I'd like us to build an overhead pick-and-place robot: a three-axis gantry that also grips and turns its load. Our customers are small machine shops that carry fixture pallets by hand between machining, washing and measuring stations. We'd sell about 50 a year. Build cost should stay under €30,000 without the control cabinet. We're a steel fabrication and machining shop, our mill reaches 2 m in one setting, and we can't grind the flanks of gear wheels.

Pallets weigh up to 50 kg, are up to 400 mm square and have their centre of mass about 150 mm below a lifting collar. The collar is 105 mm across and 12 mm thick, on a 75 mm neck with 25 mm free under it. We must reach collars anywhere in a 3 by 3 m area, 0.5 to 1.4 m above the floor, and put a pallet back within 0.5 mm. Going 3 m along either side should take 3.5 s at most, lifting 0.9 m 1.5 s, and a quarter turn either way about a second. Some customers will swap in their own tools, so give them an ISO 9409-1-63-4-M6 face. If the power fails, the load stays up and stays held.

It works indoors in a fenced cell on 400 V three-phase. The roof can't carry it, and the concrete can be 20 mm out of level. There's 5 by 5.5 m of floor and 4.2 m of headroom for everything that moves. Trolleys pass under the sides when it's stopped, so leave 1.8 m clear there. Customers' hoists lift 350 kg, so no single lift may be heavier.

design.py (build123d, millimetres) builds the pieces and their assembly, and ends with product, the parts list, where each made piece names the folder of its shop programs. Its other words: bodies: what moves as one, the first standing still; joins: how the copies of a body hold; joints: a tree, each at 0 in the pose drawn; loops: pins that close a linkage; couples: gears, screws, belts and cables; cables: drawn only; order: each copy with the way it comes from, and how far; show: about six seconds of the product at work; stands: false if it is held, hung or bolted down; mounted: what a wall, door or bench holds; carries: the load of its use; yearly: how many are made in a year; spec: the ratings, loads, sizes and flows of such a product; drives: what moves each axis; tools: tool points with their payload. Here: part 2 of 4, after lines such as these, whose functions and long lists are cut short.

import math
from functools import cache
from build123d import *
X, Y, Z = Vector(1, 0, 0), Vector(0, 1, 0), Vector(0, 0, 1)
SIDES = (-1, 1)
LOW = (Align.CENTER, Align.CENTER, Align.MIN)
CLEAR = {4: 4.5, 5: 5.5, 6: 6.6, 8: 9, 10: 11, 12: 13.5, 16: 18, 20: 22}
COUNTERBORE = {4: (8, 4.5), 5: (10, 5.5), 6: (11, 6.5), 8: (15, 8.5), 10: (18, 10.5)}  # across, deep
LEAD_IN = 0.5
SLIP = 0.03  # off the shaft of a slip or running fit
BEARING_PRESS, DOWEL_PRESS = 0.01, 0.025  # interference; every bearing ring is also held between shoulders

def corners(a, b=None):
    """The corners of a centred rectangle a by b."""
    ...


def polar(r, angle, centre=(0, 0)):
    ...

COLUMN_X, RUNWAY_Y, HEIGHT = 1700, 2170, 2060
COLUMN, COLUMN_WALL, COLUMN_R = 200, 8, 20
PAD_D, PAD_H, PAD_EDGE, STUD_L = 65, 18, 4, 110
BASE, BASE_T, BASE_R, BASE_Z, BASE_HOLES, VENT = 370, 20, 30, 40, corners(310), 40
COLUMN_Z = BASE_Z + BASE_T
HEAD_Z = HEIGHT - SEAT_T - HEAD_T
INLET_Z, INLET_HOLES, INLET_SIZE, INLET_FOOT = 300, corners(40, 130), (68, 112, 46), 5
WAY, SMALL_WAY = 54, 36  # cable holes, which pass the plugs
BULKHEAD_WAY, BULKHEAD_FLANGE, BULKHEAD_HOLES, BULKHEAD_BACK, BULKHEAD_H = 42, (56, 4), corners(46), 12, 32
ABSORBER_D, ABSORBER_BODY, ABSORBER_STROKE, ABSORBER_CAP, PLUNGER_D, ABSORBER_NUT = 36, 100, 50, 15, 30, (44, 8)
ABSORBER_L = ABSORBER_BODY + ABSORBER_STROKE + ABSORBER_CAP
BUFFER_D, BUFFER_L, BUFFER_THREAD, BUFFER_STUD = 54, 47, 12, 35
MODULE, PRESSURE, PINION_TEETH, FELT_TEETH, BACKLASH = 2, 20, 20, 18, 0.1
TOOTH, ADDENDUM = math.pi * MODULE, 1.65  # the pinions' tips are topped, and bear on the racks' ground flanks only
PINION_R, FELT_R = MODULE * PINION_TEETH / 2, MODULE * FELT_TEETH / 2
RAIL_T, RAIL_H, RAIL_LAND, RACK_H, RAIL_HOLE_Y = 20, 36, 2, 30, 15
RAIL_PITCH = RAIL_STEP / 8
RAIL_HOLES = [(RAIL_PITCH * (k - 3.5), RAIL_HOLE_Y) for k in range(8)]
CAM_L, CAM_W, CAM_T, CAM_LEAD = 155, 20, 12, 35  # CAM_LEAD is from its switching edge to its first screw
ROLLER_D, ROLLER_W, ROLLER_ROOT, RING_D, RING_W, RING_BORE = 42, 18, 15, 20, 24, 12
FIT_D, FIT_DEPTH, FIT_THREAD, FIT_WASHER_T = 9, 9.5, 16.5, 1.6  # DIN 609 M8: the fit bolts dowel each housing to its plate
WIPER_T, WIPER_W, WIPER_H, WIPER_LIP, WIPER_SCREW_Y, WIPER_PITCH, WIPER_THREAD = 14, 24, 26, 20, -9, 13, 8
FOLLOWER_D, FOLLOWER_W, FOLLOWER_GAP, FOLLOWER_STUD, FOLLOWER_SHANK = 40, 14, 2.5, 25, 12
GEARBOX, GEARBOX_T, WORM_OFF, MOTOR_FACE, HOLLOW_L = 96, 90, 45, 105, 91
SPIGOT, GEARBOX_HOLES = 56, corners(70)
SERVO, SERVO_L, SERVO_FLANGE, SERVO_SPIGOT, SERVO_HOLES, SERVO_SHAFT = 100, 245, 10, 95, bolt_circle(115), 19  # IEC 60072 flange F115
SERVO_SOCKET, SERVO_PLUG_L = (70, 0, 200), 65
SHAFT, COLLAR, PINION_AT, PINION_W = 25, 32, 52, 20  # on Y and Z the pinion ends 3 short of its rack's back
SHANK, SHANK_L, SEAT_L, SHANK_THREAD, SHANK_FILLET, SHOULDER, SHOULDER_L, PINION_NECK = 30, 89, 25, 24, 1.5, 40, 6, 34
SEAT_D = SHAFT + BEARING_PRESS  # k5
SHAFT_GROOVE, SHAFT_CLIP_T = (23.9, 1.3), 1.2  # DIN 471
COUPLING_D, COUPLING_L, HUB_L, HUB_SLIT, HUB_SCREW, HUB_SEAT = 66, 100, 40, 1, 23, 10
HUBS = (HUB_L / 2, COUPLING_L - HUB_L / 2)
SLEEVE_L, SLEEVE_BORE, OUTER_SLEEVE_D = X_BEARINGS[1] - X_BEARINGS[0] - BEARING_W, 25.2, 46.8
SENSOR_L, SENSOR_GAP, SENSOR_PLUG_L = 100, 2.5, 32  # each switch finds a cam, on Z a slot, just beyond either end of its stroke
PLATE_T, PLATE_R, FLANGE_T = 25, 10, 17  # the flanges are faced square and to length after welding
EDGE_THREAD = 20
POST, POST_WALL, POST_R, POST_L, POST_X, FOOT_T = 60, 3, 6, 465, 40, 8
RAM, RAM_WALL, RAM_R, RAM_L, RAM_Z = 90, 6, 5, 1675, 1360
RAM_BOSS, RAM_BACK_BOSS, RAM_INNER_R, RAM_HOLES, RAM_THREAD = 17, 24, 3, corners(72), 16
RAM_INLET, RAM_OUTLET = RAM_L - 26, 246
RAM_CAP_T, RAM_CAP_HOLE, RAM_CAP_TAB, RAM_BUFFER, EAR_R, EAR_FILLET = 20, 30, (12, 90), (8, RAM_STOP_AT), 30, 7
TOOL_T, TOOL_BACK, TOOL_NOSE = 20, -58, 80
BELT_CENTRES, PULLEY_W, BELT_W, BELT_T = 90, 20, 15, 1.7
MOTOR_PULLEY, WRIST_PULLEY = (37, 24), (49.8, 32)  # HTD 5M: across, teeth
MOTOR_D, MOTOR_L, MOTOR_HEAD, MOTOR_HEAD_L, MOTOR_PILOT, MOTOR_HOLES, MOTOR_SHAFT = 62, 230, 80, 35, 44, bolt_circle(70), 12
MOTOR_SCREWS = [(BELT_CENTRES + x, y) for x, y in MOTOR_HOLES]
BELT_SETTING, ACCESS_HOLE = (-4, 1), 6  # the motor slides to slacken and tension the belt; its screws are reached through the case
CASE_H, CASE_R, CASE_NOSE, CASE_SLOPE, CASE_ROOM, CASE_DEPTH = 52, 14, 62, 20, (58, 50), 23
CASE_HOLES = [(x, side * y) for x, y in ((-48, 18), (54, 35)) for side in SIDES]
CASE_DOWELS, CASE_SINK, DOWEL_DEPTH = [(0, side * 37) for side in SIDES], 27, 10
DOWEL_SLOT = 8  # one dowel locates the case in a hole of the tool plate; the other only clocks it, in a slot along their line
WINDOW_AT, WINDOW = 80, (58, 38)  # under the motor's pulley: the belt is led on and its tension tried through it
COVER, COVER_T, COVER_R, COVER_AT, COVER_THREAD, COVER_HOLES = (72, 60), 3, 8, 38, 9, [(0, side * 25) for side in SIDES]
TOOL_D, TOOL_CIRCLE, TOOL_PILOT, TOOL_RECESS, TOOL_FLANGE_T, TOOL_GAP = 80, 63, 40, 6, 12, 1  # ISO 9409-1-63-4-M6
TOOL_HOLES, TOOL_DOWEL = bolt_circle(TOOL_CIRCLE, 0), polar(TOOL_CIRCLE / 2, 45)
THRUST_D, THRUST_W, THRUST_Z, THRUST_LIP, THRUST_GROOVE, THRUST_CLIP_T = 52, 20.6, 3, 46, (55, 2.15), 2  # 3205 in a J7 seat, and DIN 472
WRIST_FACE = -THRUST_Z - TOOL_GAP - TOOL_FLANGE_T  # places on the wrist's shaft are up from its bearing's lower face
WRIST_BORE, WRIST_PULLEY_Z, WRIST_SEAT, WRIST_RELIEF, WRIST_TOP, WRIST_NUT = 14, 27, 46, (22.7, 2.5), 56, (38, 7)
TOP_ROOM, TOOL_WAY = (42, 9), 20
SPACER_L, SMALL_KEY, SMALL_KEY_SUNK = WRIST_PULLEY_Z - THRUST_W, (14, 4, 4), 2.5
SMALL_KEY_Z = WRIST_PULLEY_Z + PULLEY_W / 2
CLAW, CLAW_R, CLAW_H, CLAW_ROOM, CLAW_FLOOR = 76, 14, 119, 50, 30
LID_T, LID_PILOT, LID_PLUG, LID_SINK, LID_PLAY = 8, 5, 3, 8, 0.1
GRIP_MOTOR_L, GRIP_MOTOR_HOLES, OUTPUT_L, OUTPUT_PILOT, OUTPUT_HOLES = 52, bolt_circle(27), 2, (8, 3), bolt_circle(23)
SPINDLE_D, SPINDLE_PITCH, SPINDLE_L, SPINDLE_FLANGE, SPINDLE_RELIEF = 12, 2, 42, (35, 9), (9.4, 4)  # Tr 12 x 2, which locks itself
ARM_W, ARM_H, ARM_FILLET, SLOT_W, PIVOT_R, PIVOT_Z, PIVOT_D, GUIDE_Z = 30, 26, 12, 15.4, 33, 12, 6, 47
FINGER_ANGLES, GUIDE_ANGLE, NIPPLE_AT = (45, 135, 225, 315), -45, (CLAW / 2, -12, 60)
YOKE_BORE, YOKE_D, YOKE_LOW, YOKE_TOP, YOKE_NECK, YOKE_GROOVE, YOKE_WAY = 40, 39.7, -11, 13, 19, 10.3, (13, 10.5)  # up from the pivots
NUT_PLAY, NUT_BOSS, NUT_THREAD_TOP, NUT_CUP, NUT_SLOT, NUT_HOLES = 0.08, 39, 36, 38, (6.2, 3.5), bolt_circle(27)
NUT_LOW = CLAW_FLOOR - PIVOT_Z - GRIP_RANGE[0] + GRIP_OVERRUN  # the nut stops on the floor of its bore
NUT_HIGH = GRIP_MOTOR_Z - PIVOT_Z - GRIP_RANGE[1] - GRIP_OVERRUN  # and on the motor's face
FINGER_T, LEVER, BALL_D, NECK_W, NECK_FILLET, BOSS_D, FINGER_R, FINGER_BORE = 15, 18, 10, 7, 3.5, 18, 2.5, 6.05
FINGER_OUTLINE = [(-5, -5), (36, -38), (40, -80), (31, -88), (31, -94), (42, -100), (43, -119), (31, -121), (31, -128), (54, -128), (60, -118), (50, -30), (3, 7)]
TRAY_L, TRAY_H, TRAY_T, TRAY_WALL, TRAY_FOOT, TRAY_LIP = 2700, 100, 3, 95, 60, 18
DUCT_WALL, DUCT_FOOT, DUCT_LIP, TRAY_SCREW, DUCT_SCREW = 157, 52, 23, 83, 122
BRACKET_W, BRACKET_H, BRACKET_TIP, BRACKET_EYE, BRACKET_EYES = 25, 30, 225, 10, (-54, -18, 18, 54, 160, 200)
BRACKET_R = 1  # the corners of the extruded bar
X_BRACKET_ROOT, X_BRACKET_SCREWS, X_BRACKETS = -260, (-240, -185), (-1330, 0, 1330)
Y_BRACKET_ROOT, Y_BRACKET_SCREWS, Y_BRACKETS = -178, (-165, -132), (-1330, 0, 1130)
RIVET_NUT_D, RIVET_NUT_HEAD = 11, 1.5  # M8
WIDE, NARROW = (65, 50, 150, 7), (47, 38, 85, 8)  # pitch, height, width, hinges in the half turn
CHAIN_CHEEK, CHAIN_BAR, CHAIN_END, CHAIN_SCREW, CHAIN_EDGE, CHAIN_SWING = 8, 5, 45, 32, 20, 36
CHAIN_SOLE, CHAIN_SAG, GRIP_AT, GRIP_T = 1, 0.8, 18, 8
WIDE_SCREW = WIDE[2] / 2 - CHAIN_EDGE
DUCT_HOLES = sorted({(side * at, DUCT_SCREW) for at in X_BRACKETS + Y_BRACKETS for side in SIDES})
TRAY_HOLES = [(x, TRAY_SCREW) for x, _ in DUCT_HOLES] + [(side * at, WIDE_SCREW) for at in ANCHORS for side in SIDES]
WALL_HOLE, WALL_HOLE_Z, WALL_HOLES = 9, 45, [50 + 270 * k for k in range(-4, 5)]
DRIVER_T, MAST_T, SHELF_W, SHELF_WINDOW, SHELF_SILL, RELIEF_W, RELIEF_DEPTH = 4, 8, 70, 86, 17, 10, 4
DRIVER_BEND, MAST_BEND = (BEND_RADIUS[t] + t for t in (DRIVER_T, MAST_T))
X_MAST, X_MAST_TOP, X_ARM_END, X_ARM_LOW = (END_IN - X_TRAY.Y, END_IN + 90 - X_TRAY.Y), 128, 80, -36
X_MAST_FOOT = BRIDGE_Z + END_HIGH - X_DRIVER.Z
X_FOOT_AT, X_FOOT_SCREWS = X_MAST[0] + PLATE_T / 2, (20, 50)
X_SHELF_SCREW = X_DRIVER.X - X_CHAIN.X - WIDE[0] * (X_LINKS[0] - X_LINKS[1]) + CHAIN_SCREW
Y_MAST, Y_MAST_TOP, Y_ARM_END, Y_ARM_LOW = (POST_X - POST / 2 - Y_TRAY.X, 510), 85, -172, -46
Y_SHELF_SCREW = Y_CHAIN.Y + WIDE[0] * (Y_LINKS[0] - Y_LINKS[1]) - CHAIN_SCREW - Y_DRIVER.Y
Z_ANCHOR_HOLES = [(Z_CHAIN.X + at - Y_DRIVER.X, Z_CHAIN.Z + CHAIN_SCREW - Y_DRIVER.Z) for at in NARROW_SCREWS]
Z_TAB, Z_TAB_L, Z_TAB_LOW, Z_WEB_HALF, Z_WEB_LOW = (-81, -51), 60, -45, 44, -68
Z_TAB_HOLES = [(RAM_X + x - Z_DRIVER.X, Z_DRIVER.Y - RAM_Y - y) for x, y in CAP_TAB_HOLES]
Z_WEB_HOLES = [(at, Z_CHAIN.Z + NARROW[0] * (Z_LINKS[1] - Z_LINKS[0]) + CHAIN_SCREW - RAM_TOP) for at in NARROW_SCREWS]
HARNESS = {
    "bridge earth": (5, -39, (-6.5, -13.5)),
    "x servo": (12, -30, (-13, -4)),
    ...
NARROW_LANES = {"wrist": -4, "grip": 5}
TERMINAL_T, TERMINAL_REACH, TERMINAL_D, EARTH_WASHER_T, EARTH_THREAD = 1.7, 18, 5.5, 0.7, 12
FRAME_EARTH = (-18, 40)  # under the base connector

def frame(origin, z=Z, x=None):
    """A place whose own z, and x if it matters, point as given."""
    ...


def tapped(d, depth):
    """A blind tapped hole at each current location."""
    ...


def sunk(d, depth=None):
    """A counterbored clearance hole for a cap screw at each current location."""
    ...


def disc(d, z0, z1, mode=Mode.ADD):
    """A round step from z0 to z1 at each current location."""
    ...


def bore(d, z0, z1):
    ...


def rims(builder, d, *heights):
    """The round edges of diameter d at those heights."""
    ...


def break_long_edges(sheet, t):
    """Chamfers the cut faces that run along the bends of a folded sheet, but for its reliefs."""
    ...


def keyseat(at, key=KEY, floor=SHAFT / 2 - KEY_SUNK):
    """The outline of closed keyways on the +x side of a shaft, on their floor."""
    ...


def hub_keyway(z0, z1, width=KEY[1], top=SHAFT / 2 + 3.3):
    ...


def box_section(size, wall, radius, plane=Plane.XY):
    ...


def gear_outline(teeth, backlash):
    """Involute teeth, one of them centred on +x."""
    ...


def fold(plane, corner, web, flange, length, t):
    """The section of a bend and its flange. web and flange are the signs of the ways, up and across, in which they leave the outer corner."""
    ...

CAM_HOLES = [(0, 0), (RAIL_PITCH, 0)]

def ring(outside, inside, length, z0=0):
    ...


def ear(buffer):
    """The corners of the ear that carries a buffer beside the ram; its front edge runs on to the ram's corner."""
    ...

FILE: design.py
def motor_slots(width, places):
    with BuildSketch() as slots:
        with Locations(*[(x + sum(BELT_SETTING) / 2, y) for x, y in places]):
            SlotCenterToCenter(BELT_SETTING[1] - BELT_SETTING[0], width)
    return slots.sketch


def dowel_slot():
    with BuildSketch() as slot:
        with Locations(CASE_DOWELS[1]):
            SlotOverall(DOWEL_SLOT, 6 + SLIP, rotation=90)
    return slot.sketch


@cache
def make_tool_plate():
    half, nose = RAM / 2, BELT_CENTRES + TOOL_NOSE / 2
    with BuildPart() as plate:
        with BuildSketch() as outline:
            Polygon((TOOL_BACK, -half), *ear(RAM_BUFFER), (half, -half), (nose, -TOOL_NOSE / 2), (nose, TOOL_NOSE / 2), (half, half), (TOOL_BACK, half), align=None)
            tip = outline.vertices().group_by(Axis.Y)[0]
            fillet(outline.vertices() - tip, EAR_FILLET)
            fillet(outline.vertices().group_by(Axis.Y)[0], BUFFER_D / 2)
        extrude(amount=TOOL_T)
        extrude(dowel_slot(), amount=DOWEL_DEPTH + 1, mode=Mode.SUBTRACT)
        chamfer(plate.faces().sort_by(Axis.Z)[0].inner_wires()[0].edges(), LEAD_IN)
        extrude(motor_slots(MOTOR_PILOT, [(BELT_CENTRES, 0)]), amount=TOOL_T, mode=Mode.SUBTRACT)
        chamfer(plate.faces().sort_by(Axis.Z)[-1].inner_wires()[0].edges(), LEAD_IN)
        for width, depth in ((CLEAR[5], TOOL_T), COUNTERBORE[5]):
            extrude(motor_slots(width, MOTOR_SCREWS), amount=depth, mode=Mode.SUBTRACT)
        bore(TOP_ROOM[0], 0, TOP_ROOM[1])
        Hole(TOOL_WAY / 2)
        with Locations(frame((*CASE_DOWELS[0], 0), -Z)):
            dowel_hole()
        with Locations(*[frame((x, y, 0), -Z) for x, y in RAM_HOLES]):
            sunk(8)
        with Locations(*CASE_HOLES):
            Hole(6 / 2)
        with Locations(RAM_BUFFER):
            Hole(CLEAR[BUFFER_THREAD] / 2)
    return plate.part


@cache
def case_outline():
    half, nose = RAM / 2, BELT_CENTRES + CASE_NOSE / 2
    with BuildSketch() as outline:
        Polygon((TOOL_BACK, -half), (half, -half), (nose, -CASE_NOSE / 2), (nose, CASE_NOSE / 2), (half, half), (TOOL_BACK, half), align=None)
        fillet(outline.vertices(), CASE_R)
    return outline.sketch


def dowel_hole(press=0):
    """A blind reamed hole for a 6 mm dowel at each current location."""
    CounterSinkHole((6 - press) / 2, 6 / 2 + LEAD_IN, DOWEL_DEPTH + 1, counter_sink_angle=90)
    Hole(5.8 / 2, DOWEL_DEPTH + 2)


def round_pulleys(large, small):
    """What a belt encloses: a circle on the wrist's axis, one on the motor's, and the tangents between them."""
    angle = math.degrees(math.acos((large - small) / 2 / BELT_CENTRES))
    wrist, motor = ([polar(d / 2, side * angle, (x, 0)) for side in SIDES] for d, x in ((large, 0), (small, BELT_CENTRES)))
    with BuildSketch() as outline:
        with BuildLine():
            ThreePointArc(wrist[1], (-large / 2, 0), wrist[0])
            Line(wrist[0], motor[0])
            ThreePointArc(motor[0], (BELT_CENTRES + small / 2, 0), motor[1])
            Line(motor[1], wrist[1])
        make_face()
    return outline.sketch


COVER_SEAT = Pos(RAM / 2, 0) * Rot(0, -CASE_SLOPE, 0) * frame((COVER_AT, 0, 0), -Z, X)


@cache
def make_belt_case():
    floor, clip = CASE_H - CASE_DEPTH, THRUST_Z + THRUST_W
    with BuildPart() as case:
        extrude(case_outline(), amount=CASE_H)
        split(bisect_by=Plane(COVER_SEAT), keep=Keep.BOTTOM)
        extrude(Plane.XY.offset(floor) * round_pulleys(*CASE_ROOM), amount=CASE_DEPTH, dir=Z, mode=Mode.SUBTRACT)
        with BuildSketch():
            with Locations((WINDOW_AT, 0)):
                SlotOverall(*WINDOW)
        extrude(amount=floor, mode=Mode.SUBTRACT)
        Hole(THRUST_LIP / 2)
        bore(THRUST_D, THRUST_Z, floor)
        bore(THRUST_GROOVE[0], clip, clip + THRUST_GROOVE[1])
        chamfer(rims(case, THRUST_D, floor), LEAD_IN)
        with Locations(*[frame((x, y, 0), -Z) for x, y in CASE_HOLES]):
            sunk(6, CASE_SINK)
        with Locations(*[frame((x, y, CASE_H)) for x, y in CASE_DOWELS]):
            dowel_hole(DOWEL_PRESS)
        with Locations(*MOTOR_SCREWS):
            Hole(ACCESS_HOLE / 2)
        with Locations(*[COVER_SEAT * Pos(*at) for at in COVER_HOLES]):
            tapped(4, COVER_THREAD)
    return case.part


@cache
def make_belt_cover():
    with BuildPart() as cover:
        with BuildSketch():
            RectangleRounded(*COVER, COVER_R)
        extrude(amount=COVER_T)
        with Locations(*COVER_HOLES):
            Hole(CLEAR[4] / 2)
    return cover.part


@cache
def make_wrist_shaft():
    back, neck = WRIST_FACE + TOOL_FLANGE_T, WRIST_SEAT + WRIST_RELIEF[1]
    with BuildPart() as shaft:
        disc(TOOL_D, WRIST_FACE, back)
        disc(COLLAR, back, 0)
        disc(SEAT_D, 0, THRUST_W)
        disc(SHAFT - SLIP, THRUST_W, WRIST_SEAT)
        disc(WRIST_RELIEF[0], WRIST_SEAT, neck)
        disc(SHAFT, neck, WRIST_TOP)  # M25 x 1.5
        Hole(WRIST_BORE / 2)
        bore(TOOL_PILOT, WRIST_FACE, WRIST_FACE + TOOL_RECESS)
        chamfer(rims(shaft, TOOL_D, WRIST_FACE) + rims(shaft, TOOL_PILOT, WRIST_FACE), LEAD_IN)
        chamfer(rims(shaft, SHAFT, WRIST_TOP), 2 * LEAD_IN)
        extrude(keyseat([SMALL_KEY_Z], SMALL_KEY, SHAFT / 2 - SMALL_KEY_SUNK), amount=SMALL_KEY[2], mode=Mode.SUBTRACT)
        with Locations(*TOOL_HOLES, TOOL_DOWEL):
            Hole(6 / 2)  # four M6, and 6 H7 for the tool's dowel
    return shaft.part


@cache
def make_pulley_spacer():
    return ring(COLLAR, SLEEVE_BORE, SPACER_L)


PIVOTS = [Rot(0, 0, angle) * frame((PIVOT_R, 0, PIVOT_Z), -Y, X) for angle in FINGER_ANGLES]
GUIDE = Rot(0, 0, GUIDE_ANGLE) * frame((CLAW_ROOM / 2 - NUT_SLOT[1] + 0.5, 0, GUIDE_Z), X)


@cache
def make_claw_body():
    with BuildPart() as claw:
        with BuildSketch():
            RectangleRounded(CLAW, CLAW, CLAW_R)
        extrude(amount=CLAW_H)
        Hole(YOKE_BORE / 2)
        bore(CLAW_ROOM, CLAW_FLOOR, CLAW_H)
        chamfer(rims(claw, CLAW_ROOM, CLAW_H) + rims(claw, YOKE_BORE, 0), LEAD_IN)
        with BuildSketch():  # four forks on the diagonals
            with PolarLocations(0, 4, FINGER_ANGLES[0]):
                with Locations(((ARM_W + CLAW) / 2, (ARM_W + CLAW) / 2)):
                    RectangleRounded(CLAW, CLAW, ARM_FILLET)
                with Locations((CLAW / 2, 0)):
                    Rectangle(CLAW - YOKE_NECK, SLOT_W)
        extrude(amount=ARM_H, mode=Mode.SUBTRACT)
        with Locations(*TOOL_HOLES):
            Hole(CLEAR[6] / 2)
        with Locations((*TOOL_DOWEL, CLAW_H)):
            dowel_hole()
        with Locations(*PIVOTS):
            Hole(PIVOT_D / 2, ARM_W / 2)
        with Locations(GUIDE):
            bore(PIVOT_D - DOWEL_PRESS, 0, CLAW / 2)
        with Locations(frame(NIPPLE_AT, X)):
            Hole(6 / 2, CLAW / 2)
    return claw.part


@cache
def make_claw_lid():
    top = LID_T + LID_PILOT
    with BuildPart() as lid:
        with BuildSketch():
            RectangleRounded(CLAW, CLAW, CLAW_R)
        extrude(amount=LID_T)
        disc(TOOL_PILOT - LID_PLAY, LID_T, top)
        disc(CLAW_ROOM - LID_PLAY, -LID_PLUG, 0)
        chamfer(rims(lid, TOOL_PILOT - LID_PLAY, top) + rims(lid, CLAW_ROOM - LID_PLAY, -LID_PLUG), LEAD_IN)
        Hole(WRIST_BORE / 2)
        with Locations(*[(x, y, top) for x, y in GRIP_MOTOR_HOLES]):
            sunk(5, LID_SINK)
        with Locations(*TOOL_HOLES):
            Hole(CLEAR[6] / 2)
        with Locations(TOOL_DOWEL):
            Hole((6 - DOWEL_PRESS) / 2)
    return lid.part


@cache
def make_claw_spindle():
    (flange, t), (pilot, height) = SPINDLE_FLANGE, OUTPUT_PILOT
    with BuildPart() as spindle:
        disc(pilot - SLIP, 0, height)
        disc(flange, -t, 0)
        disc(SPINDLE_RELIEF[0], -t - SPINDLE_RELIEF[1], -t)
        disc(SPINDLE_D, -SPINDLE_L, -t - SPINDLE_RELIEF[1])
        chamfer(rims(spindle, pilot - SLIP, height), LEAD_IN)
        chamfer(rims(spindle, SPINDLE_D, -SPINDLE_L), 2 * LEAD_IN)
        with Locations(*[frame((x, y, -t), -Z) for x, y in OUTPUT_HOLES]):
            sunk(4)
    return spindle.part


@cache
def make_claw_nut():
    d = CLAW_ROOM - NUT_PLAY
    with BuildPart() as nut:
        disc(NUT_BOSS, YOKE_TOP, NUT_LOW)
        disc(d, NUT_LOW, NUT_HIGH)
        chamfer(rims(nut, d, NUT_HIGH), LEAD_IN)
        Hole(SPINDLE_D / 2)
        bore(NUT_CUP, NUT_THREAD_TOP, NUT_HIGH)  # holds the thread's grease
        with Locations(*[(x, y, NUT_THREAD_TOP) for x, y in NUT_HOLES]):
            sunk(5)
        with Locations((CLAW_ROOM / 2, 0, 0)):
            Box(2 * NUT_SLOT[1], NUT_SLOT[0], NUT_HIGH, align=LOW, mode=Mode.SUBTRACT)  # the guide pin keeps it from turning
    return nut.part


@cache
def make_claw_yoke():
    """The hardened spool under the nut, in whose groove the fingers' levers lie."""
    with BuildPart() as yoke:
        disc(YOKE_D, YOKE_LOW, -YOKE_GROOVE / 2)
        disc(YOKE_NECK, -YOKE_GROOVE / 2, YOKE_GROOVE / 2)
        disc(YOKE_D, YOKE_GROOVE / 2, YOKE_TOP)
        bore(YOKE_WAY[0], YOKE_TOP - YOKE_WAY[1], YOKE_TOP)
        with Locations(*NUT_HOLES):
            bore(5, 0, YOKE_TOP)
    return yoke.part


@cache
def finger_outline():
    with BuildSketch() as outline:
        Polygon(*FINGER_OUTLINE, align=None)
        fillet(outline.vertices().filter_by(lambda v: v.X > BOSS_D), FINGER_R)
        Circle(BOSS_D / 2)
        Rectangle(LEVER, NECK_W, align=(Align.MAX, Align.CENTER))
        with Locations((-LEVER, 0)):
            Circle(BALL_D / 2)
        fillet(outline.vertices().filter_by(lambda v: v.X < 0 and abs(abs(v.Y) - NECK_W / 2) < 1e-3), NECK_FILLET)
    return outline.sketch


@cache
def make_finger():
    with BuildPart() as finger:
        extrude(finger_outline(), amount=FINGER_T)
        Hole(FINGER_BORE / 2)
    return finger.part


# Trays and chain drivers


def tray_section(wall, foot, lip, lip_way, holes):
    """A folded wall with its foot toward the chain and a lip at the top."""
    with BuildPart() as side:
        with Locations((0, wall + TRAY_T / 2, TRAY_H / 2)):
            Box(TRAY_L, TRAY_T, TRAY_H - 4 * TRAY_T)
        extrude(fold(Plane.YZ, (wall + TRAY_T, 0), 1, -1, foot + TRAY_T, TRAY_T), amount=TRAY_L / 2, both=True)
        extrude(fold(Plane.YZ, (wall + TRAY_T * (lip_way < 0), TRAY_H), -1, lip_way, lip, TRAY_T), amount=TRAY_L / 2, both=True)
        break_long_edges(side, TRAY_T)
        with Locations(*holes):
            Hole(CLEAR[6] / 2, 2 * TRAY_T)
        with Locations(*[frame((x, wall, WALL_HOLE_Z), -Y) for x in WALL_HOLES]):
            Hole(WALL_HOLE / 2, 2 * TRAY_T)
    return side.part


@cache
def make_tray_side():
    return tray_section(TRAY_WALL, TRAY_FOOT, TRAY_LIP, 1, TRAY_HOLES)


@cache
def make_duct_side():
    return tray_section(DUCT_WALL, DUCT_FOOT, DUCT_LIP, -1, DUCT_HOLES)


def tray_bracket(root, screws):
    with BuildPart() as bracket:
        with Locations((0, (root + BRACKET_TIP) / 2, -BRACKET_H / 2)):
            Box(BRACKET_W, BRACKET_TIP - root, BRACKET_H)
        fillet(bracket.edges().filter_by(Axis.Y), BRACKET_R)
        with Locations(*[(0, y) for y in screws]):
            Hole(CLEAR[8] / 2)
        with Locations((0, -TRAY_SCREW), (0, TRAY_SCREW), (0, DUCT_SCREW)):
            Hole(6 / 2)
        with Locations(*[frame((0, y, -BRACKET_H / 2), X) for y in BRACKET_EYES]):
            Hole(BRACKET_EYE / 2)
    return bracket.part


@cache
def make_runway_bracket():
    return tray_bracket(X_BRACKET_ROOT, X_BRACKET_SCREWS)


@cache
def make_bridge_bracket():
    return tray_bracket(Y_BRACKET_ROOT, Y_BRACKET_SCREWS)


# Each driver's web lies on z = 0 and its flange is folded toward -z
X_SHELF = (X_MAST[0], X_ARM_END)
X_WEB = [(X_MAST[0], X_ARM_LOW), (X_ARM_END, X_ARM_LOW), (X_ARM_END, -DRIVER_BEND), (X_MAST[0], -DRIVER_BEND)]
Y_SHELF = (Y_ARM_END, Y_MAST[0])
Y_WEB = [
    (Y_ARM_END, Y_ARM_LOW), (Y_MAST[1], Y_ARM_LOW), (Y_MAST[1], Y_MAST_TOP), (Y_MAST[0] + RELIEF_W, Y_MAST_TOP),
    (Y_MAST[0] + RELIEF_W, -DRIVER_BEND - RELIEF_DEPTH), (Y_MAST[0], -DRIVER_BEND - RELIEF_DEPTH), (Y_MAST[0], -DRIVER_BEND), (Y_ARM_END, -DRIVER_BEND),
]
Z_SHELF = (-Z_TAB[1], -Z_TAB[0])
Z_WEB = [
    (-Z_WEB_HALF, Z_WEB_LOW), (Z_WEB_HALF, Z_WEB_LOW), (Z_WEB_HALF, Z_TAB_LOW), (Z_SHELF[1], Z_TAB_LOW), (Z_SHELF[1], -MAST_BEND),
    (Z_SHELF[0], -MAST_BEND), (Z_SHELF[0], -MAST_BEND - RELIEF_DEPTH), (-Z_WEB_HALF, -MAST_BEND - RELIEF_DEPTH),
]


def driver(web, shelf, width, t=DRIVER_T):
    with BuildPart() as sheet:
        with BuildSketch():
            Polygon(*web, align=None)
        extrude(amount=-t)
        extrude(fold(Plane.ZY.offset(-shelf[1]), (0, 0), -1, -1, width, t), amount=shelf[1] - shelf[0])
    return sheet.part


def chain_seat(screw):
    """The window through which the cables leave a wide chain, and the holes for its end."""
    with Locations((0, 0, -SHELF_W)):
        Box(SHELF_WINDOW, 4 * DRIVER_T, SHELF_W - SHELF_SILL, align=LOW, mode=Mode.SUBTRACT)
    with Locations(*[frame((side * WIDE_SCREW, 0, -screw), Y) for side in SIDES]):
        Hole(CLEAR[6] / 2, DRIVER_BEND)

@cache
def make_x_chain_mast():
    """Stands before the driver's web, with its foot under the shelf."""
    width = X_MAST[1] - X_MAST[0]
    with BuildPart() as mast:
        with Locations((X_MAST[0], X_MAST_FOOT + MAST_BEND)):
            Box(width, X_MAST_TOP - X_MAST_FOOT - MAST_BEND, MAST_T, align=Align.MIN)
        extrude(fold(Plane.ZY.offset(-X_MAST[1]), (MAST_T, X_MAST_FOOT), 1, -1, SHELF_W, MAST_T), amount=width)
        with Locations(*[frame((X_FOOT_AT, X_MAST_FOOT, -at), Y) for at in X_FOOT_SCREWS]):
            Hole(CLEAR[8] / 2, MAST_BEND)
    return mast.part


@cache
def make_x_chain_driver():
    with BuildPart() as sheet:
        add(driver(X_WEB, X_SHELF, SHELF_W))
        chain_seat(X_SHELF_SCREW)
        break_long_edges(sheet, DRIVER_T)
        with Locations(*[frame((X_FOOT_AT, 0, -at), Y) for at in X_FOOT_SCREWS]):
            Hole(CLEAR[8] / 2, DRIVER_BEND)  # the key's way to the mast's screws
    return sheet.part


@cache
def make_y_chain_driver():
    with BuildPart() as sheet:
        add(driver(Y_WEB, Y_SHELF, SHELF_W))
        chain_seat(Y_SHELF_SCREW)
        break_long_edges(sheet, DRIVER_T)
        with Locations(*Z_ANCHOR_HOLES):
            Hole(CLEAR[6] / 2)
    return sheet.part


@cache
def make_z_chain_driver():
    with BuildPart() as sheet:
        add(driver(Z_WEB, Z_SHELF, Z_TAB_L, MAST_T))
        with Locations(*[frame((-x, 0, -at), Y) for x, at in Z_TAB_HOLES]):
            Hole(CLEAR[6] / 2, MAST_BEND)
        with Locations(*Z_WEB_HOLES):
            Hole(6 / 2)
    return sheet.part


# Standard parts

CAP_HEAD = {4: (7, 3), 5: (8.5, 4), 6: (10, 5), 8: (13, 6), 10: (16, 8), 12: (18, 10)}  # head, key


def hexagon(across, z):
    with BuildSketch(Plane.XY.offset(z)) as outline:
        RegularPolygon(across / 2, 6, major_radius=False)
    return outline.sketch


@cache
def make_cap_screw(d, length):
    head, key = CAP_HEAD[d]
    with BuildPart() as screw:
        disc(d, -length, 0)
        disc(head, 0, d)
        extrude(hexagon(key, d), amount=-0.55 * d, mode=Mode.SUBTRACT)
    return screw.part


@cache
def make_set_screw(d, length):
    with BuildPart() as screw:
        disc(d, -length, 0)
        chamfer(rims(screw, d, -length), 0.15 * d)
        extrude(hexagon(d / 2, 0), amount=-d / 2, mode=Mode.SUBTRACT)
    return screw.part


@cache
def make_hex_bolt(d, length, across, head):
    with BuildPart() as bolt:
        disc(d, -length, 0)
        extrude(hexagon(across, 0), amount=head)
    return bolt.part


@cache
def make_fit_bolt(length):
    with BuildPart() as bolt:
        add(make_hex_bolt(8, length, 13, 5.3))
        disc(FIT_D, FIT_THREAD - length, 0)
    return bolt.part


@cache
def make_round_nut(d, across, height):
    with BuildPart() as nut:
        add(ring(across, d, height))
        with PolarLocations(across / 2, 4):
            Box(4, 5, height, align=LOW, mode=Mode.SUBTRACT)
    return nut.part


@cache
def make_grease_nipple():
    with BuildPart() as nipple:  # DIN 71412 A
        disc(6, -5.5, 0)
        extrude(hexagon(7, 0), amount=3)
        with BuildSketch(Plane.XZ):
            Polygon((0, 3), (3, 3), (2.45, 4.4), (2.45, 5.8), (3.25, 6.8), (3.25, 7.9), (1.6, 10.5), (0, 10.5), align=None)
        revolve(axis=Axis.Z)
        bore(2.5, -5.5, 3)
    return nipple.part


@cache
def make_stud():
    with BuildPart() as stud:
        disc(20, -STUD_L, 0)
        chamfer(rims(stud, 20, -STUD_L), 0.6)
    return stud.part


@cache
def make_nut(d, across, height):
    with BuildPart() as nut:
        extrude(hexagon(across, 0), amount=height)
        Hole(d / 2)
    return nut.part


@cache
def make_lock_nut(d, across, height, overall):
    with BuildPart() as nut:
        extrude(hexagon(across, 0), amount=height)
        disc(0.94 * across, height, overall)
        Hole(d / 2)
    return nut.part


@cache
def make_rivet_nut():
    with BuildPart() as nut:  # drawn before its neck folds
        disc(16, 0, RIVET_NUT_HEAD)
        disc(RIVET_NUT_D, -19, 0)
        Hole(8 / 2)
        bore(CLEAR[8], -11, RIVET_NUT_HEAD)
    return nut.part


@cache
def make_pivot_screw():
    with BuildPart() as screw:  # ISO 7379
        disc(5, -9.5, -2.4)
        disc(3.9, -2.4, 0)
        disc(PIVOT_D - 0.02, 0, ARM_W)
        disc(10, ARM_W, ARM_W + 4.5)
        extrude(hexagon(3, ARM_W + 4.5), amount=-2.4, mode=Mode.SUBTRACT)
    return screw.part


@cache
def make_ring_terminal():
    with BuildPart() as terminal:
        with BuildSketch():
            Circle(5)
            Polygon((0, -5), (5, -5), (11, -2), (11, 2), (5, 5), (0, 5), align=None)
        extrude(amount=TERMINAL_T)
        Hole(6.4 / 2)
        with Locations(frame((TERMINAL_REACH, 0, TERMINAL_D / 2 + 0.1), X)):
            disc(TERMINAL_D, -8, 0)
            bore(3.8, -6.5, 0)
    return terminal.part


@cache
def make_ring(outside, inside, length):
    return ring(outside, inside, length)


@cache
def make_dowel(d, length):
    with BuildPart() as pin:
        disc(d, 0, length)
        chamfer(rims(pin, d, 0, length), d / 10)
    return pin.part


@cache
def make_key(size):
    with BuildPart() as key:
        with BuildSketch():
            SlotOverall(size[0], size[1])
        extrude(amount=size[2])
    return key.part


@cache
def make_circlip(groove, thickness):
    with BuildPart() as clip:
        disc(groove, 0, thickness)
        with Locations((0.015 * groove, 0)):
            Hole(0.425 * groove)
        with Locations((groove / 2, 0)):
            Box(groove / 2, groove / 7, thickness, align=LOW, mode=Mode.SUBTRACT)
    return clip.part


@cache
def make_shaft_circlip():
    with BuildPart() as clip:
        with Locations((-0.6, 0)):
            disc(29, 0, SHAFT_CLIP_T)
        Hole(SHAFT_GROOVE[0] / 2)
        with Locations((SHAFT / 2, 0)):
            Box(SHAFT / 2, 2, SHAFT_CLIP_T, align=LOW, mode=Mode.SUBTRACT)
    return clip.part


PLUNGER_IN = 28


@cache
def make_absorber():
    with BuildPart() as body:
        disc(ABSORBER_D, 0, ABSORBER_BODY)  # M36 x 1.5
        chamfer(rims(body, ABSORBER_D, 0), 2 * LEAD_IN)
        bore(PLUNGER_D + 2 * SLIP, ABSORBER_BODY - PLUNGER_IN - ABSORBER_STROKE, ABSORBER_BODY)
        extrude(hexagon(14, 0), amount=8, mode=Mode.SUBTRACT)
    return body.part


@cache
def make_absorber_plunger():
    with BuildPart() as plunger:
        disc(PLUNGER_D, ABSORBER_BODY - PLUNGER_IN, ABSORBER_L - ABSORBER_CAP)
    return plunger.part


@cache
def make_absorber_cap():
    with BuildPart() as cap:
        disc(ABSORBER_D, ABSORBER_L - ABSORBER_CAP, ABSORBER_L)
        fillet(rims(cap, ABSORBER_D, ABSORBER_L), 3)
    return cap.part


@cache
def make_buffer():
    with BuildPart() as buffer:
        disc(BUFFER_D, 0, BUFFER_L)
        fillet(rims(buffer, BUFFER_D, BUFFER_L), 5)
        disc(BUFFER_THREAD, -BUFFER_STUD, 0)
    return buffer.part


@cache
def make_bushing(hole):
    with BuildPart() as bushing:
        disc(hole, -9, 0)
        disc(hole + 5, 0, 1.5)
        Hole(hole / 2 - 1.5)
    return bushing.part


@cache
def make_cable_entry():
    with BuildPart() as grommet:
        add(make_bushing(WAY))
        disc(WAY, -9, 0)
        for d, _, (x, y) in HARNESS.values():
            with Locations((-x, y)):
                Hole(d / 2)
    return grommet.part


@cache
def make_post_plug():
    with BuildPart() as plug:
        with BuildSketch():
            RectangleRounded(POST, POST, POST_R)
        extrude(amount=4)
        extrude(box_section(POST - 2 * POST_WALL, 2, POST_R - POST_WALL), amount=-15)
    return plug.part


# Bought guide parts


@cache
def make_roller():
    half, rim = ROLLER_W / 2, ROLLER_D / 2
    mouth = rim - ROLLER_ROOT
    with BuildPart() as roller:
        with BuildSketch(Plane.XZ):
            Polygon((RING_D / 2, -half), (rim, -half), (rim, -mouth), (ROLLER_ROOT, 0), (rim, mouth), (rim, half), (RING_D / 2, half), align=None)
        revolve(axis=Axis.Z)
    return roller.part


@cache
def make_roller_ring():
    return ring(RING_D - 2 * SLIP, RING_BORE, RING_W, -RING_W / 2)


@cache
def make_wiper():
    apex = ROLLER_ROOT - 0.2
    with BuildPart() as wiper:
        with BuildSketch():
            with Locations((0, WIPER_H / 2 - WIPER_LIP)):
                RectangleRounded(WIPER_W, WIPER_H, 2)
            Polygon((0, -apex), (-apex, -2 * apex), (apex, -2 * apex), align=None, mode=Mode.SUBTRACT)
        extrude(amount=WIPER_T)
        with Locations(*[(side * WIPER_PITCH / 2, WIPER_SCREW_Y) for side in SIDES]):
            Hole(CLEAR[4] / 2)
    return wiper.part


def axle(thread, stud, collar, journal, z0, z1):
    """A stud with a journal from z0 to z1 between two collars."""
    with BuildPart() as part:
        disc(thread, -stud, 0)
        disc(collar, 0, z0 - 0.1)
        disc(journal - 2 * SLIP, z0 - 0.1, z1 + 0.1)
        disc(collar, z1 + 0.1, z1 + 1.5)
        extrude(hexagon(5, z1 + 1.5), amount=-4, mode=Mode.SUBTRACT)
    return part.part


FELT_W, FELT_BORE, FOLLOWER_BORE = 16, 10, 18
FELT_Z = PINION_AT - PLATE_T - FELT_W / 2


@cache
def make_follower_stud():
    return axle(12, FOLLOWER_STUD, 22, FOLLOWER_BORE, FOLLOWER_GAP, FOLLOWER_GAP + FOLLOWER_W)


@cache
def make_follower_ring():
    return ring(FOLLOWER_D, FOLLOWER_BORE, FOLLOWER_W, FOLLOWER_GAP)


@cache
def make_felt_axle():
    return axle(8, 14, 16, FELT_BORE, FELT_Z, FELT_Z + FELT_W)


@cache
def make_felt_pinion():
    with BuildPart() as felt:
        extrude(Plane.XY.offset(FELT_Z) * gear_outline(FELT_TEETH, 2 * BACKLASH), amount=FELT_W, dir=Z)
        Hole(FELT_BORE / 2)
    return felt.part


# Bought worm gearbox: output along z with its face on z = 0, motor toward +y

WORM = frame((WORM_OFF, 0, -GEARBOX_T / 2), Y, X)
HOLLOW_D, WHEEL_BEARING, WHEEL_BEARINGS, SEAL, SEALS = 45, (75, 20), (-80, -30), (58, 7), (-88, -9)  # tapered roller bearings 32009
WORM_SHAFT, WORM_BEARING, WORM_BEARINGS = 17, (40, 12), (-50, 38)


@cache
def make_gearbox_case():
    with BuildPart() as case:
        with BuildSketch():
            RectangleRounded(GEARBOX, GEARBOX, 10)
        extrude(amount=-GEARBOX_T)
        disc(SPIGOT - SLIP, 0, 4)
        with BuildSketch(Plane(WORM).offset(MOTOR_FACE)):
            RectangleRounded(SERVO, SERVO, 8)
        extrude(amount=-12)
        with Locations(WORM):
            disc(56, -52, 56)
            disc(70, 56, MOTOR_FACE)
            bore(30, -50, 60)
            for z in WORM_BEARINGS:
                bore(WORM_BEARING[0], z, z + WORM_BEARING[1])
            bore(56, 60, MOTOR_FACE)
            bore(SERVO_SPIGOT, MOTOR_FACE - 4, MOTOR_FACE)
        bore(48, -GEARBOX_T, 4)
        bore(70, -64, -26)
        for (d, width), seats in ((WHEEL_BEARING, WHEEL_BEARINGS), (SEAL, SEALS)):
            for z in seats:
                bore(d, z, z + width)
        with Locations(*GEARBOX_HOLES):
            bore(8, -EDGE_THREAD, 0)
        with Locations(*[WORM * Pos(x, y) for x, y in SERVO_HOLES]):
            bore(8, MOTOR_FACE - 12, MOTOR_FACE)
    return case.part


@cache
def make_worm_wheel():
    with BuildPart() as wheel:
        disc(HOLLOW_D - 2 * SLIP, -HOLLOW_L, 0)
        disc(52, WHEEL_BEARINGS[0] + WHEEL_BEARING[1] + SLIP, WHEEL_BEARINGS[1] - SLIP)
        disc(65.8, -56, -34)
        Hole(SHANK / 2 + 0.01)
        chamfer(rims(wheel, SHANK + 0.02, 0), SHANK_FILLET + LEAD_IN)
        hub_keyway(-HOLLOW_L, 0, top=SHANK / 2 + 3.3)
    return wheel.part


@cache
def make_worm():
    with BuildPart() as worm:
        disc(WORM_SHAFT - 2 * SLIP, -49, 62)
        disc(23.8, WORM_BEARINGS[0] + WORM_BEARING[1] + SLIP, WORM_BEARINGS[1] - SLIP)
        disc(42, 62, 98)  # coupling
        bore(SERVO_SHAFT, 64, 98)
        hub_keyway(64, 98, 6, 12.3)
    return worm.part


# Bought servo motor: flange on z = 0, shaft toward -z

ROTOR_SHAFT, ROTOR_BEARING, ROTOR_BEARINGS = 20, (47, 14), (4, 150)
STATOR, STATOR_Z, BRAKE, BRAKE_Z, ENCODER, ENCODER_Z = (88, 53, 116), 28, (82, 21, 36), 168, (58, 10.1, 26), 208


@cache
def make_servo_housing():
    x, _, z = SERVO_SOCKET
    with BuildPart() as housing:
        with BuildSketch():
            RectangleRounded(SERVO, SERVO, 8)
        extrude(amount=SERVO_L)
        with BuildSketch(Plane.XY.offset(SERVO_FLANGE)):
            with Locations(*corners(SERVO)):
                RectangleRounded(38, 38, 9)
        extrude(amount=SERVO_L, mode=Mode.SUBTRACT)
        disc(SERVO_SPIGOT - SLIP, -3, 0)
        with Locations((x - 4, 0, z + 5)):
            Box(36, 28, 28, align=LOW)
        with Locations((x, 0)):
            disc(23, z - 15, z + 5)  # keyed M23 socket
        bore(26, -3, BRAKE_Z)
        bore(STATOR[0], STATOR_Z, STATOR_Z + STATOR[2])
        bore(BRAKE[0], BRAKE_Z, BRAKE_Z + BRAKE[2])
        bore(ENCODER[0], BRAKE_Z, SERVO_L - 5)
        for at in ROTOR_BEARINGS:
            bore(ROTOR_BEARING[0], at, at + ROTOR_BEARING[1])
        with Locations(*SERVO_HOLES):
            Hole(CLEAR[8] / 2)
    return housing.part


@cache
def make_servo_rotor():
    with BuildPart() as rotor:
        disc(SERVO_SHAFT, -40, 0)
        disc(ROTOR_SHAFT - 2 * SLIP, 0, ENCODER_Z - 2)
        disc(25, ROTOR_BEARINGS[0] + ROTOR_BEARING[1] + SLIP, ROTOR_BEARINGS[1] - SLIP)
        disc(STATOR[1] - 1, STATOR_Z + 10, STATOR_Z + STATOR[2] - 10)
        disc(10, ENCODER_Z - 2, ENCODER_Z + 20)
        extrude(keyseat([-22], (28, 6), 6), amount=6)
    return rotor.part


@cache
def make_plug(d, thread, length):
    """A straight screwed cable plug: its mouth on z = 0, its cable toward +z."""
    with BuildPart() as plug:
        disc(d, 0, 0.75 * length)
        disc(0.7 * d, 0.75 * length, length)
        bore(thread, 0, length / 4)
    return plug.part


HUB_HOLES = [frame((0, side * HUB_SCREW, 0), X) for side in SIDES]


@cache
def make_coupling():
    """The bellows with the keyed half of each hub; without their caps, coupling and cross shaft come out sideways."""
    with BuildPart() as coupling:
        disc(COUPLING_D - 14, 0, COUPLING_L)
        for z in (0, COUPLING_L - HUB_L - 3):
            disc(COUPLING_D, z, z + HUB_L + 3)
        for k in range(3):
            disc(COUPLING_D - 2, HUB_L + 5 + 4 * k, HUB_L + 7 + 4 * k)
        Hole(SHAFT / 2)
        bore(COUPLING_D - 17, HUB_L + 3, COUPLING_L - HUB_L - 3)
        hub_keyway(0, COUPLING_L)
        with Locations(*[(0, 0, z) for z in HUBS]):
            with Locations(((HUB_SLIT - COUPLING_D) / 2, 0)):
                Box(COUPLING_D, 2 * COUPLING_D, HUB_L, mode=Mode.SUBTRACT)
            with Locations(*HUB_HOLES):
                bore(8, 0, COUPLING_D)
    return coupling.part


@cache
def make_coupling_cap():
    with BuildPart() as cap:
        Cylinder(COUPLING_D / 2, HUB_L - HUB_SLIT)
        Hole(SHAFT / 2)
        split(bisect_by=Plane.ZY.offset(HUB_SLIT / 2))
        with Locations(*HUB_HOLES):
            bore(CLEAR[8], -HUB_SEAT, 0)
            bore(14, -COUPLING_D, -HUB_SEAT)
    return cap.part


@cache
def make_sensor():
    with BuildPart() as sensor:
        disc(12, 0, SENSOR_L)  # M12 x 1, its face on z = 0
    return sensor.part


@cache
def make_base_connector():
    width, length, height = INLET_SIZE
    with BuildPart() as socket:
        with BuildSketch():
            RectangleRounded(width, length + 32, 5)
        extrude(amount=INLET_FOOT)
        with BuildSketch():
            RectangleRounded(width, length, 5)
        extrude(amount=height)
        Box(width - 8, length - 8, height - 20, align=LOW, mode=Mode.SUBTRACT)
        with Locations((0, 0, height)):
            with GridLocations(0, 20, 1, 5):
                Box(34, 14, 24, mode=Mode.SUBTRACT)  # five keyed modules
        with Locations(*INLET_HOLES):
            Hole(CLEAR[5] / 2)
    return socket.part


BULKHEAD_SHELL, BULKHEAD_THREAD = 44, (6, 18)


@cache
def make_bulkhead_socket():
    side, t = BULKHEAD_FLANGE
    with BuildPart() as socket:
        with BuildSketch():
            RectangleRounded(side, side, 5)
        extrude(amount=t)
        disc(BULKHEAD_WAY - 0.5, -BULKHEAD_BACK, 0)
        disc(BULKHEAD_SHELL, t, BULKHEAD_THREAD[1])
        with Locations(*BULKHEAD_HOLES):
            Hole(CLEAR[4] / 2)
    return socket.part


@cache
def make_bulkhead_plug():
    with BuildPart() as plug:
        disc(BULKHEAD_SHELL + 5, BULKHEAD_THREAD[0], BULKHEAD_THREAD[1] + 4)
        disc(BULKHEAD_SHELL, BULKHEAD_THREAD[1], BULKHEAD_H)
        bore(BULKHEAD_SHELL, *BULKHEAD_THREAD)
    return plug.part


# Bought drives of wrist and claw

MOTOR_SHAFT_L, MOTOR_HUB_L, MOTOR_THREAD = 43, 9, 10


@cache
def make_claw_motor():
    with BuildPart() as motor:
        disc(MOTOR_HEAD, 0, MOTOR_HEAD_L)
        disc(MOTOR_D, MOTOR_HEAD_L, MOTOR_L)
        fillet(rims(motor, MOTOR_D, MOTOR_L), 4)
        disc(MOTOR_PILOT - SLIP, -3, 0)
        disc(12, MOTOR_L, MOTOR_L + 9)  # keyed M12 socket
        bore(MOTOR_SHAFT + 2 * SLIP, -3, 60)
        bore(34, 60, 160)
        with Locations(*MOTOR_HOLES):
            bore(5, 0, MOTOR_THREAD)
    return motor.part


@cache
def make_claw_rotor():
    with BuildPart() as rotor:
        disc(MOTOR_SHAFT, -MOTOR_SHAFT_L, 61)
        disc(33, 60.1, 159.9)
        extrude(keyseat([PULLEY_W - 4 - MOTOR_SHAFT_L], (26, SMALL_KEY[1]), MOTOR_SHAFT / 2 - SMALL_KEY_SUNK), amount=SMALL_KEY[2])
    return rotor.part


@cache
def make_claw_plug():
    with BuildPart() as plug:
        disc(20, 0, 24)
        with Locations(frame((0, 0, RAM_OUTLET - MOTOR_L), -X)):
            disc(13, 0, 26)
        bore(12, 0, 9)
    return plug.part


def pulley(d, teeth, shaft, flanged):
    with BuildPart() as wheel:
        disc(d, 0, PULLEY_W)
        chamfer(rims(wheel, d, 0), 2)
        with PolarLocations(d / 2 - 0.6, teeth):
            Hole(1.55)
        if flanged:
            for z in (0, PULLEY_W - 1.5):
                disc(d + 5, z, z + 1.5)
        else:
            disc(27, PULLEY_W, PULLEY_W + MOTOR_HUB_L)
            with Locations(frame((0, 0, PULLEY_W + MOTOR_HUB_L / 2), X)):
                bore(4, 0, d)
        Hole(shaft / 2 + 0.01)
        hub_keyway(0, PULLEY_W + MOTOR_HUB_L, SMALL_KEY[1], shaft / 2 + 1.8)
    return wheel.part


@cache
def make_spindle_pulley():
    return pulley(*WRIST_PULLEY, SHAFT, True)


@cache
def make_motor_pulley():
    return pulley(*MOTOR_PULLEY, MOTOR_SHAFT, False)


@cache
def make_belt():
    with BuildPart() as belt:
        extrude(round_pulleys(WRIST_PULLEY[0] + 2 * BELT_T, MOTOR_PULLEY[0] + 2 * BELT_T), amount=BELT_W, dir=Z)
        extrude(round_pulleys(WRIST_PULLEY[0], MOTOR_PULLEY[0]), amount=BELT_W, dir=Z, mode=Mode.SUBTRACT)
    return belt.part


OUTPUT_D, OUTPUT_THREAD, GRIP_PLUG_L = 32, 7, 32


@cache
def make_grip_motor():
    with BuildPart() as motor:
        disc(CLAW_ROOM - 2 * SLIP, 0, GRIP_MOTOR_L)
        chamfer(rims(motor, CLAW_ROOM - 2 * SLIP, 0), LEAD_IN)
        disc(8, GRIP_MOTOR_L, GRIP_MOTOR_L + GRIP_PLUG_L / 4)  # keyed M8 socket
        bore(OUTPUT_D + 2 * SLIP, 0, 8)
        bore(40, 8, 36)
        with Locations(*GRIP_MOTOR_HOLES):
            bore(5, GRIP_MOTOR_L - MOTOR_THREAD, GRIP_MOTOR_L)
    return motor.part


@cache
def make_grip_rotor():
    with BuildPart() as rotor:
        disc(OUTPUT_D, -OUTPUT_L, 9)
        disc(39, 8 + SLIP, 36 - SLIP)
        bore(OUTPUT_PILOT[0], -OUTPUT_L, OUTPUT_PILOT[1])
        with Locations(*OUTPUT_HOLES):
            bore(4, -OUTPUT_L, OUTPUT_THREAD - OUTPUT_L)
    return rotor.part


# Bought energy chains: a link runs along x from its pins to its eyes; the stop dogs inside its cheeks are left out


def chain_cheeks(size, x0, x1, pin=None, eye=None):
    """Both side plates from x0 to x1, halved round the pin on the outside and round the eye on the inside."""
    _, height, width, _ = size
    inside, half, middle = width / 2 - CHAIN_CHEEK, CHAIN_CHEEK / 2, (x0 + x1) / 2
    with BuildPart() as cheeks:
        with BuildSketch(Plane.XZ.offset(inside)):
            with Locations((middle, 0)):
                Rectangle(x1 - x0, height)
            with Locations(*[(x, 0) for x in (pin, eye) if x is not None]):
                Circle(height / 2)
        extrude(amount=CHAIN_CHEEK)
        if pin is not None:
            with Locations(frame((pin, 0, 0), -Y, -X)):
                bore(height + 1, inside + half, width / 2)
                disc(0.6 * height, inside + half, width / 2)
        if eye is not None:
            with Locations(frame((eye, 0, 0), -Y, X)):
                bore(height + 1, inside, inside + half + 0.2)
                bore(0.6 * height + 0.3, inside, width / 2)
        mirror(about=Plane.XZ)
    return cheeks.part


def swing_room(size):
    return size[1] / 2 * math.tan(math.radians(CHAIN_SWING / 2)) + 0.1


@cache
def make_chain_link(size):
    pitch, height, width, _ = size
    with BuildPart() as link:
        add(chain_cheeks(size, swing_room(size), pitch - swing_room(size), 0, pitch))
        with Locations(*[(pitch / 2, 0, side * (height - CHAIN_BAR) / 2) for side in SIDES]):
            Box(pitch / 3, width - CHAIN_CHEEK, CHAIN_BAR)
    return link.part


@cache
def make_chain_end(size, way, foot):
    """An end bracket that reaches that way along x from its hinge, with its two feet on that side in z."""
    _, height, width, _ = size
    x0, x1 = sorted((way * swing_room(size), way * CHAIN_END))
    with BuildPart() as end:
        add(chain_cheeks(size, x0, x1, pin=0) if way > 0 else chain_cheeks(size, x0, x1, eye=0))
        with Locations((way * GRIP_AT, 0, -foot * (height - CHAIN_BAR) / 2)):
            Box(GRIP_T, width - 2 * CHAIN_CHEEK, CHAIN_BAR)
        with Locations(*[(way * CHAIN_SCREW, side * (width / 2 - CHAIN_EDGE), foot * ((height - CHAIN_BAR) / 2 + CHAIN_SOLE)) for side in SIDES]):
            Box(2 * (CHAIN_END - CHAIN_SCREW), 2 * (CHAIN_EDGE - CHAIN_CHEEK), CHAIN_BAR)
            Hole(CLEAR[6] / 2, CHAIN_BAR)
    return end.part


@cache
def make_strain_relief(size):
    """The elastic comb on an end bracket's bar, with a cell that grips each cable."""
    _, height, width, _ = size
    cells = [cable[:2] for cable in HARNESS.values()] if size == WIDE else [(HARNESS[name][0], lane) for name, lane in NARROW_LANES.items()]
    with BuildPart() as relief:
        with BuildSketch(Plane.YZ):
            Rectangle(width - 3 * CHAIN_CHEEK, height - 2 * CHAIN_BAR)
            for d, lane in cells:
                with Locations((lane, 0)):
                    SlotCenterToCenter(0.4 * height, d, rotation=90, mode=Mode.SUBTRACT)
        extrude(amount=GRIP_T / 2, both=True)
    return relief.part


# Where each copy goes, what it moves with and how it gets there. Every screw without a lock nut goes in with medium threadlocker.

PLACES, BODIES = {}, {"frame": [], "bridge": [], "carriage": [], "ram": []}
JOINS, JOINTS, COUPLES, LOOPS, DRIVES = [], [], [], [], []


def last(piece, back=0):
    """The name of the newest copy of a piece."""
    return f"{piece}-{len(PLACES[piece]) - back}"


def turned(place, way):
    """A direction of a placed piece, in the product's frame."""
    return (place * Pos(way)).position - place.position


def listed(vector):
    return [round(v, 4) for v in vector]


def put(piece, body, places, travel=60, way=Z):
    """Places copies on a body, and gives the steps that bring them from their own side `way`."""
    steps = {}
    for place in places:
        PLACES.setdefault(piece, []).append(place)
        BODIES.setdefault(body, []).append(last(piece))
        steps.setdefault(tuple(listed(turned(place, way))), []).append(last(piece))
    return [{"put": names, "from": list(side), "travel": travel} for side, names in steps.items()]


def names(steps):
    return [name for step in steps for name in step["put"]]


def unit(steps):
    """The parts of one bought unit come in one step."""
    return [{**steps[0], "put": names(steps)}]


def joined(steps, other, how):
    JOINS.extend([name, other, how] for name in names(steps))
    return steps


def pushed_in(piece, body, places, wall):
    return joined(put(piece, body, places), last(wall), "press")


def group(name, steps, *path):
    """Builds a group aside and brings it in along the path, which is given from its place outward."""
    return [{"group": name, "steps": steps}, {"put": [f"@{name}"], "path": [listed(move) for move in path]}]


def pattern(place, holes, z=0, way=Z):
    return [place * frame((x, y, z), way, X) for x, y in holes]


def hinge(name, on, place, **more):
    JOINTS.append({"name": name, "type": "hinge", "on": on, "moves": name, "at": listed(place.position), "axis": listed(turned(place, Z)), **more})


def slide(name, on, moves, at, axis, stroke):
    JOINTS.append({"name": name, "type": "slide", "on": on, "moves": moves, "at": listed(at), "axis": listed(axis), "range": stroke})


def nearest(piece, place):
    """The name of the copy of a piece that lies nearest."""
    k = min(range(len(PLACES[piece])), key=lambda k: (PLACES[piece][k].position - place.position).length)
    return f"{piece}-{k + 1}"


RAILS_PASS = {"x": -X, "y": -Y, "z": Z}  # the way that each axis's rails pass its wheels


def rolls_on(track, axis, wheel, body, place):
    COUPLES.append({"follows": body, "drive": axis, "between": [wheel, nearest(track, place)], "friction": True})


def drives_rack(track, axis, pinion, place, toward):
    """Couples a pinion to the rack that lies that way from it."""
    ratio = math.degrees(1 / PINION_R) * turned(place, Z).cross(toward).dot(RAILS_PASS[axis])
    COUPLES.insert(0, {"follows": f"{axis} pinion", "drive": axis, "ratio": round(ratio, 6), "between": [pinion, nearest(track, place)]})


def meshed(place, radius, toward, along, rack_centre):
    """The place turned so that a tooth stands in a gap of the rack that lies that way."""
    angle = (TOOTH / 2 + rack_centre - place.position.dot(along)) % TOOTH / radius
    return frame(place.position, turned(place, Z), toward * math.cos(angle) + along * math.sin(angle))


def rail_frame(origin, tip, out):
    return frame(origin, out, tip.cross(out))


def rails(piece, body, line, run, screw="Rail screw", holes=RAIL_HOLES, sink=COUNTERBORE[8][1], limits=(), cam_screw=None):
    """Rails are pushed onto their shoulder and screwed; racks are spaced by a toothed gauge. limits: where a switch stands at the ends of its stroke."""
    places, cams = [line * Pos(at, 0) for at in run], []
    for x in ((line.inverse() * Pos(point)).position.X for point in limits):
        first = (math.ceil((abs(x) + CAM_LEAD) / RAIL_PITCH - 0.5) + 0.5) * RAIL_PITCH
        cams.append(line * frame((math.copysign(first, x), RAIL_HOLE_Y, RAIL_T), Z, X * x))
    shared = [p for cam in cams for p in pattern(cam, CAM_HOLES, CAM_T - COUNTERBORE[8][1])]
    seats = [p for place in places for p in pattern(place, holes, RAIL_T - sink) if all((p.position - q.position).length > RAIL_T for q in shared)]
    steps = [step for place in places for step in put(piece, body, [place])]
    return steps + put(screw, body, seats if screw else []) + put("Limit cam", body, cams) + put(cam_screw, body, shared)


def absorber(body, tail, nut_at):
    """A shock absorber screwed into its plate, with the lock nut that far from its tail."""
    steps = unit([step for piece in ("Shock absorber", "Absorber plunger", "Absorber cap") for step in put(piece, body, [tail], ABSORBER_BODY)])
    return steps + put("Absorber nut", body, [tail * nut_at], ABSORBER_L)


def bulkheads(body, places):
    steps = put("Bulkhead socket", body, places) + put("Screw M4x10", body, [p for place in places for p in pattern(place, BULKHEAD_HOLES, BULKHEAD_FLANGE[1])])
    return steps + put("Bulkhead plug", body, places, 30)


PLUGS = {}  # where each cable ends


def earth(body, place, screw="Screw M6x12"):
    """A ring terminal on bare metal, under a screw that does nothing else; its wire leaves along x."""
    PLUGS[f"{body} earth"] = (place * Pos(TERMINAL_REACH, 0, TERMINAL_D / 2)).position
    steps = put("Earth terminal", body, [place]) + put("Earth washer", body, [place * Pos(0, 0, TERMINAL_T)])
    return steps + put(screw, body, [place * Pos(0, 0, TERMINAL_T + EARTH_WASHER_T)])


def column(i, j):
    at, piece = Pos(i * COLUMN_X, j * RUNWAY_Y), "Feed column" if (i, j) == (-1, 1) else "Column"
    feet = put("Levelling stud", "frame", pattern(at, BASE_HOLES, STUD_L)) + put("Floor pad", "frame", pattern(at, BASE_HOLES), STUD_L + 10)
    feet += put("Levelling nut", "frame", pattern(at, BASE_HOLES, BASE_Z - 18), STUD_L)
    welded = put(piece, "frame", [at * Pos(0, 0, COLUMN_Z)])  # MAG fillet welds all round, here and on the beams
    welded += joined(put("Base plate", "frame", [at * Pos(0, 0, BASE_Z)], way=-Z) + put("Head plate", "frame", [at * Pos(0, 0, HEAD_Z)]), last(piece), "weld")
    steps = feet + group(last(piece).lower(), welded, Z * STUD_L)
    steps += put("Levelling washer", "frame", pattern(at, BASE_HOLES, COLUMN_Z)) + put("Levelling nut", "frame", pattern(at, BASE_HOLES, COLUMN_Z + 3))
    if piece == "Feed column":
        inlet = at * frame((0, COLUMN / 2, COLUMN_Z + INLET_Z), Y, X)
        steps += pushed_in("Cable entry grommet", "frame", [inlet], piece) + earth("frame", inlet * Pos(*FRAME_EARTH), "Screw M6x10")
        steps += put("Base connector", "frame", [inlet]) + put("Connector screw", "frame", pattern(inlet, INLET_HOLES, INLET_FOOT))
    return steps
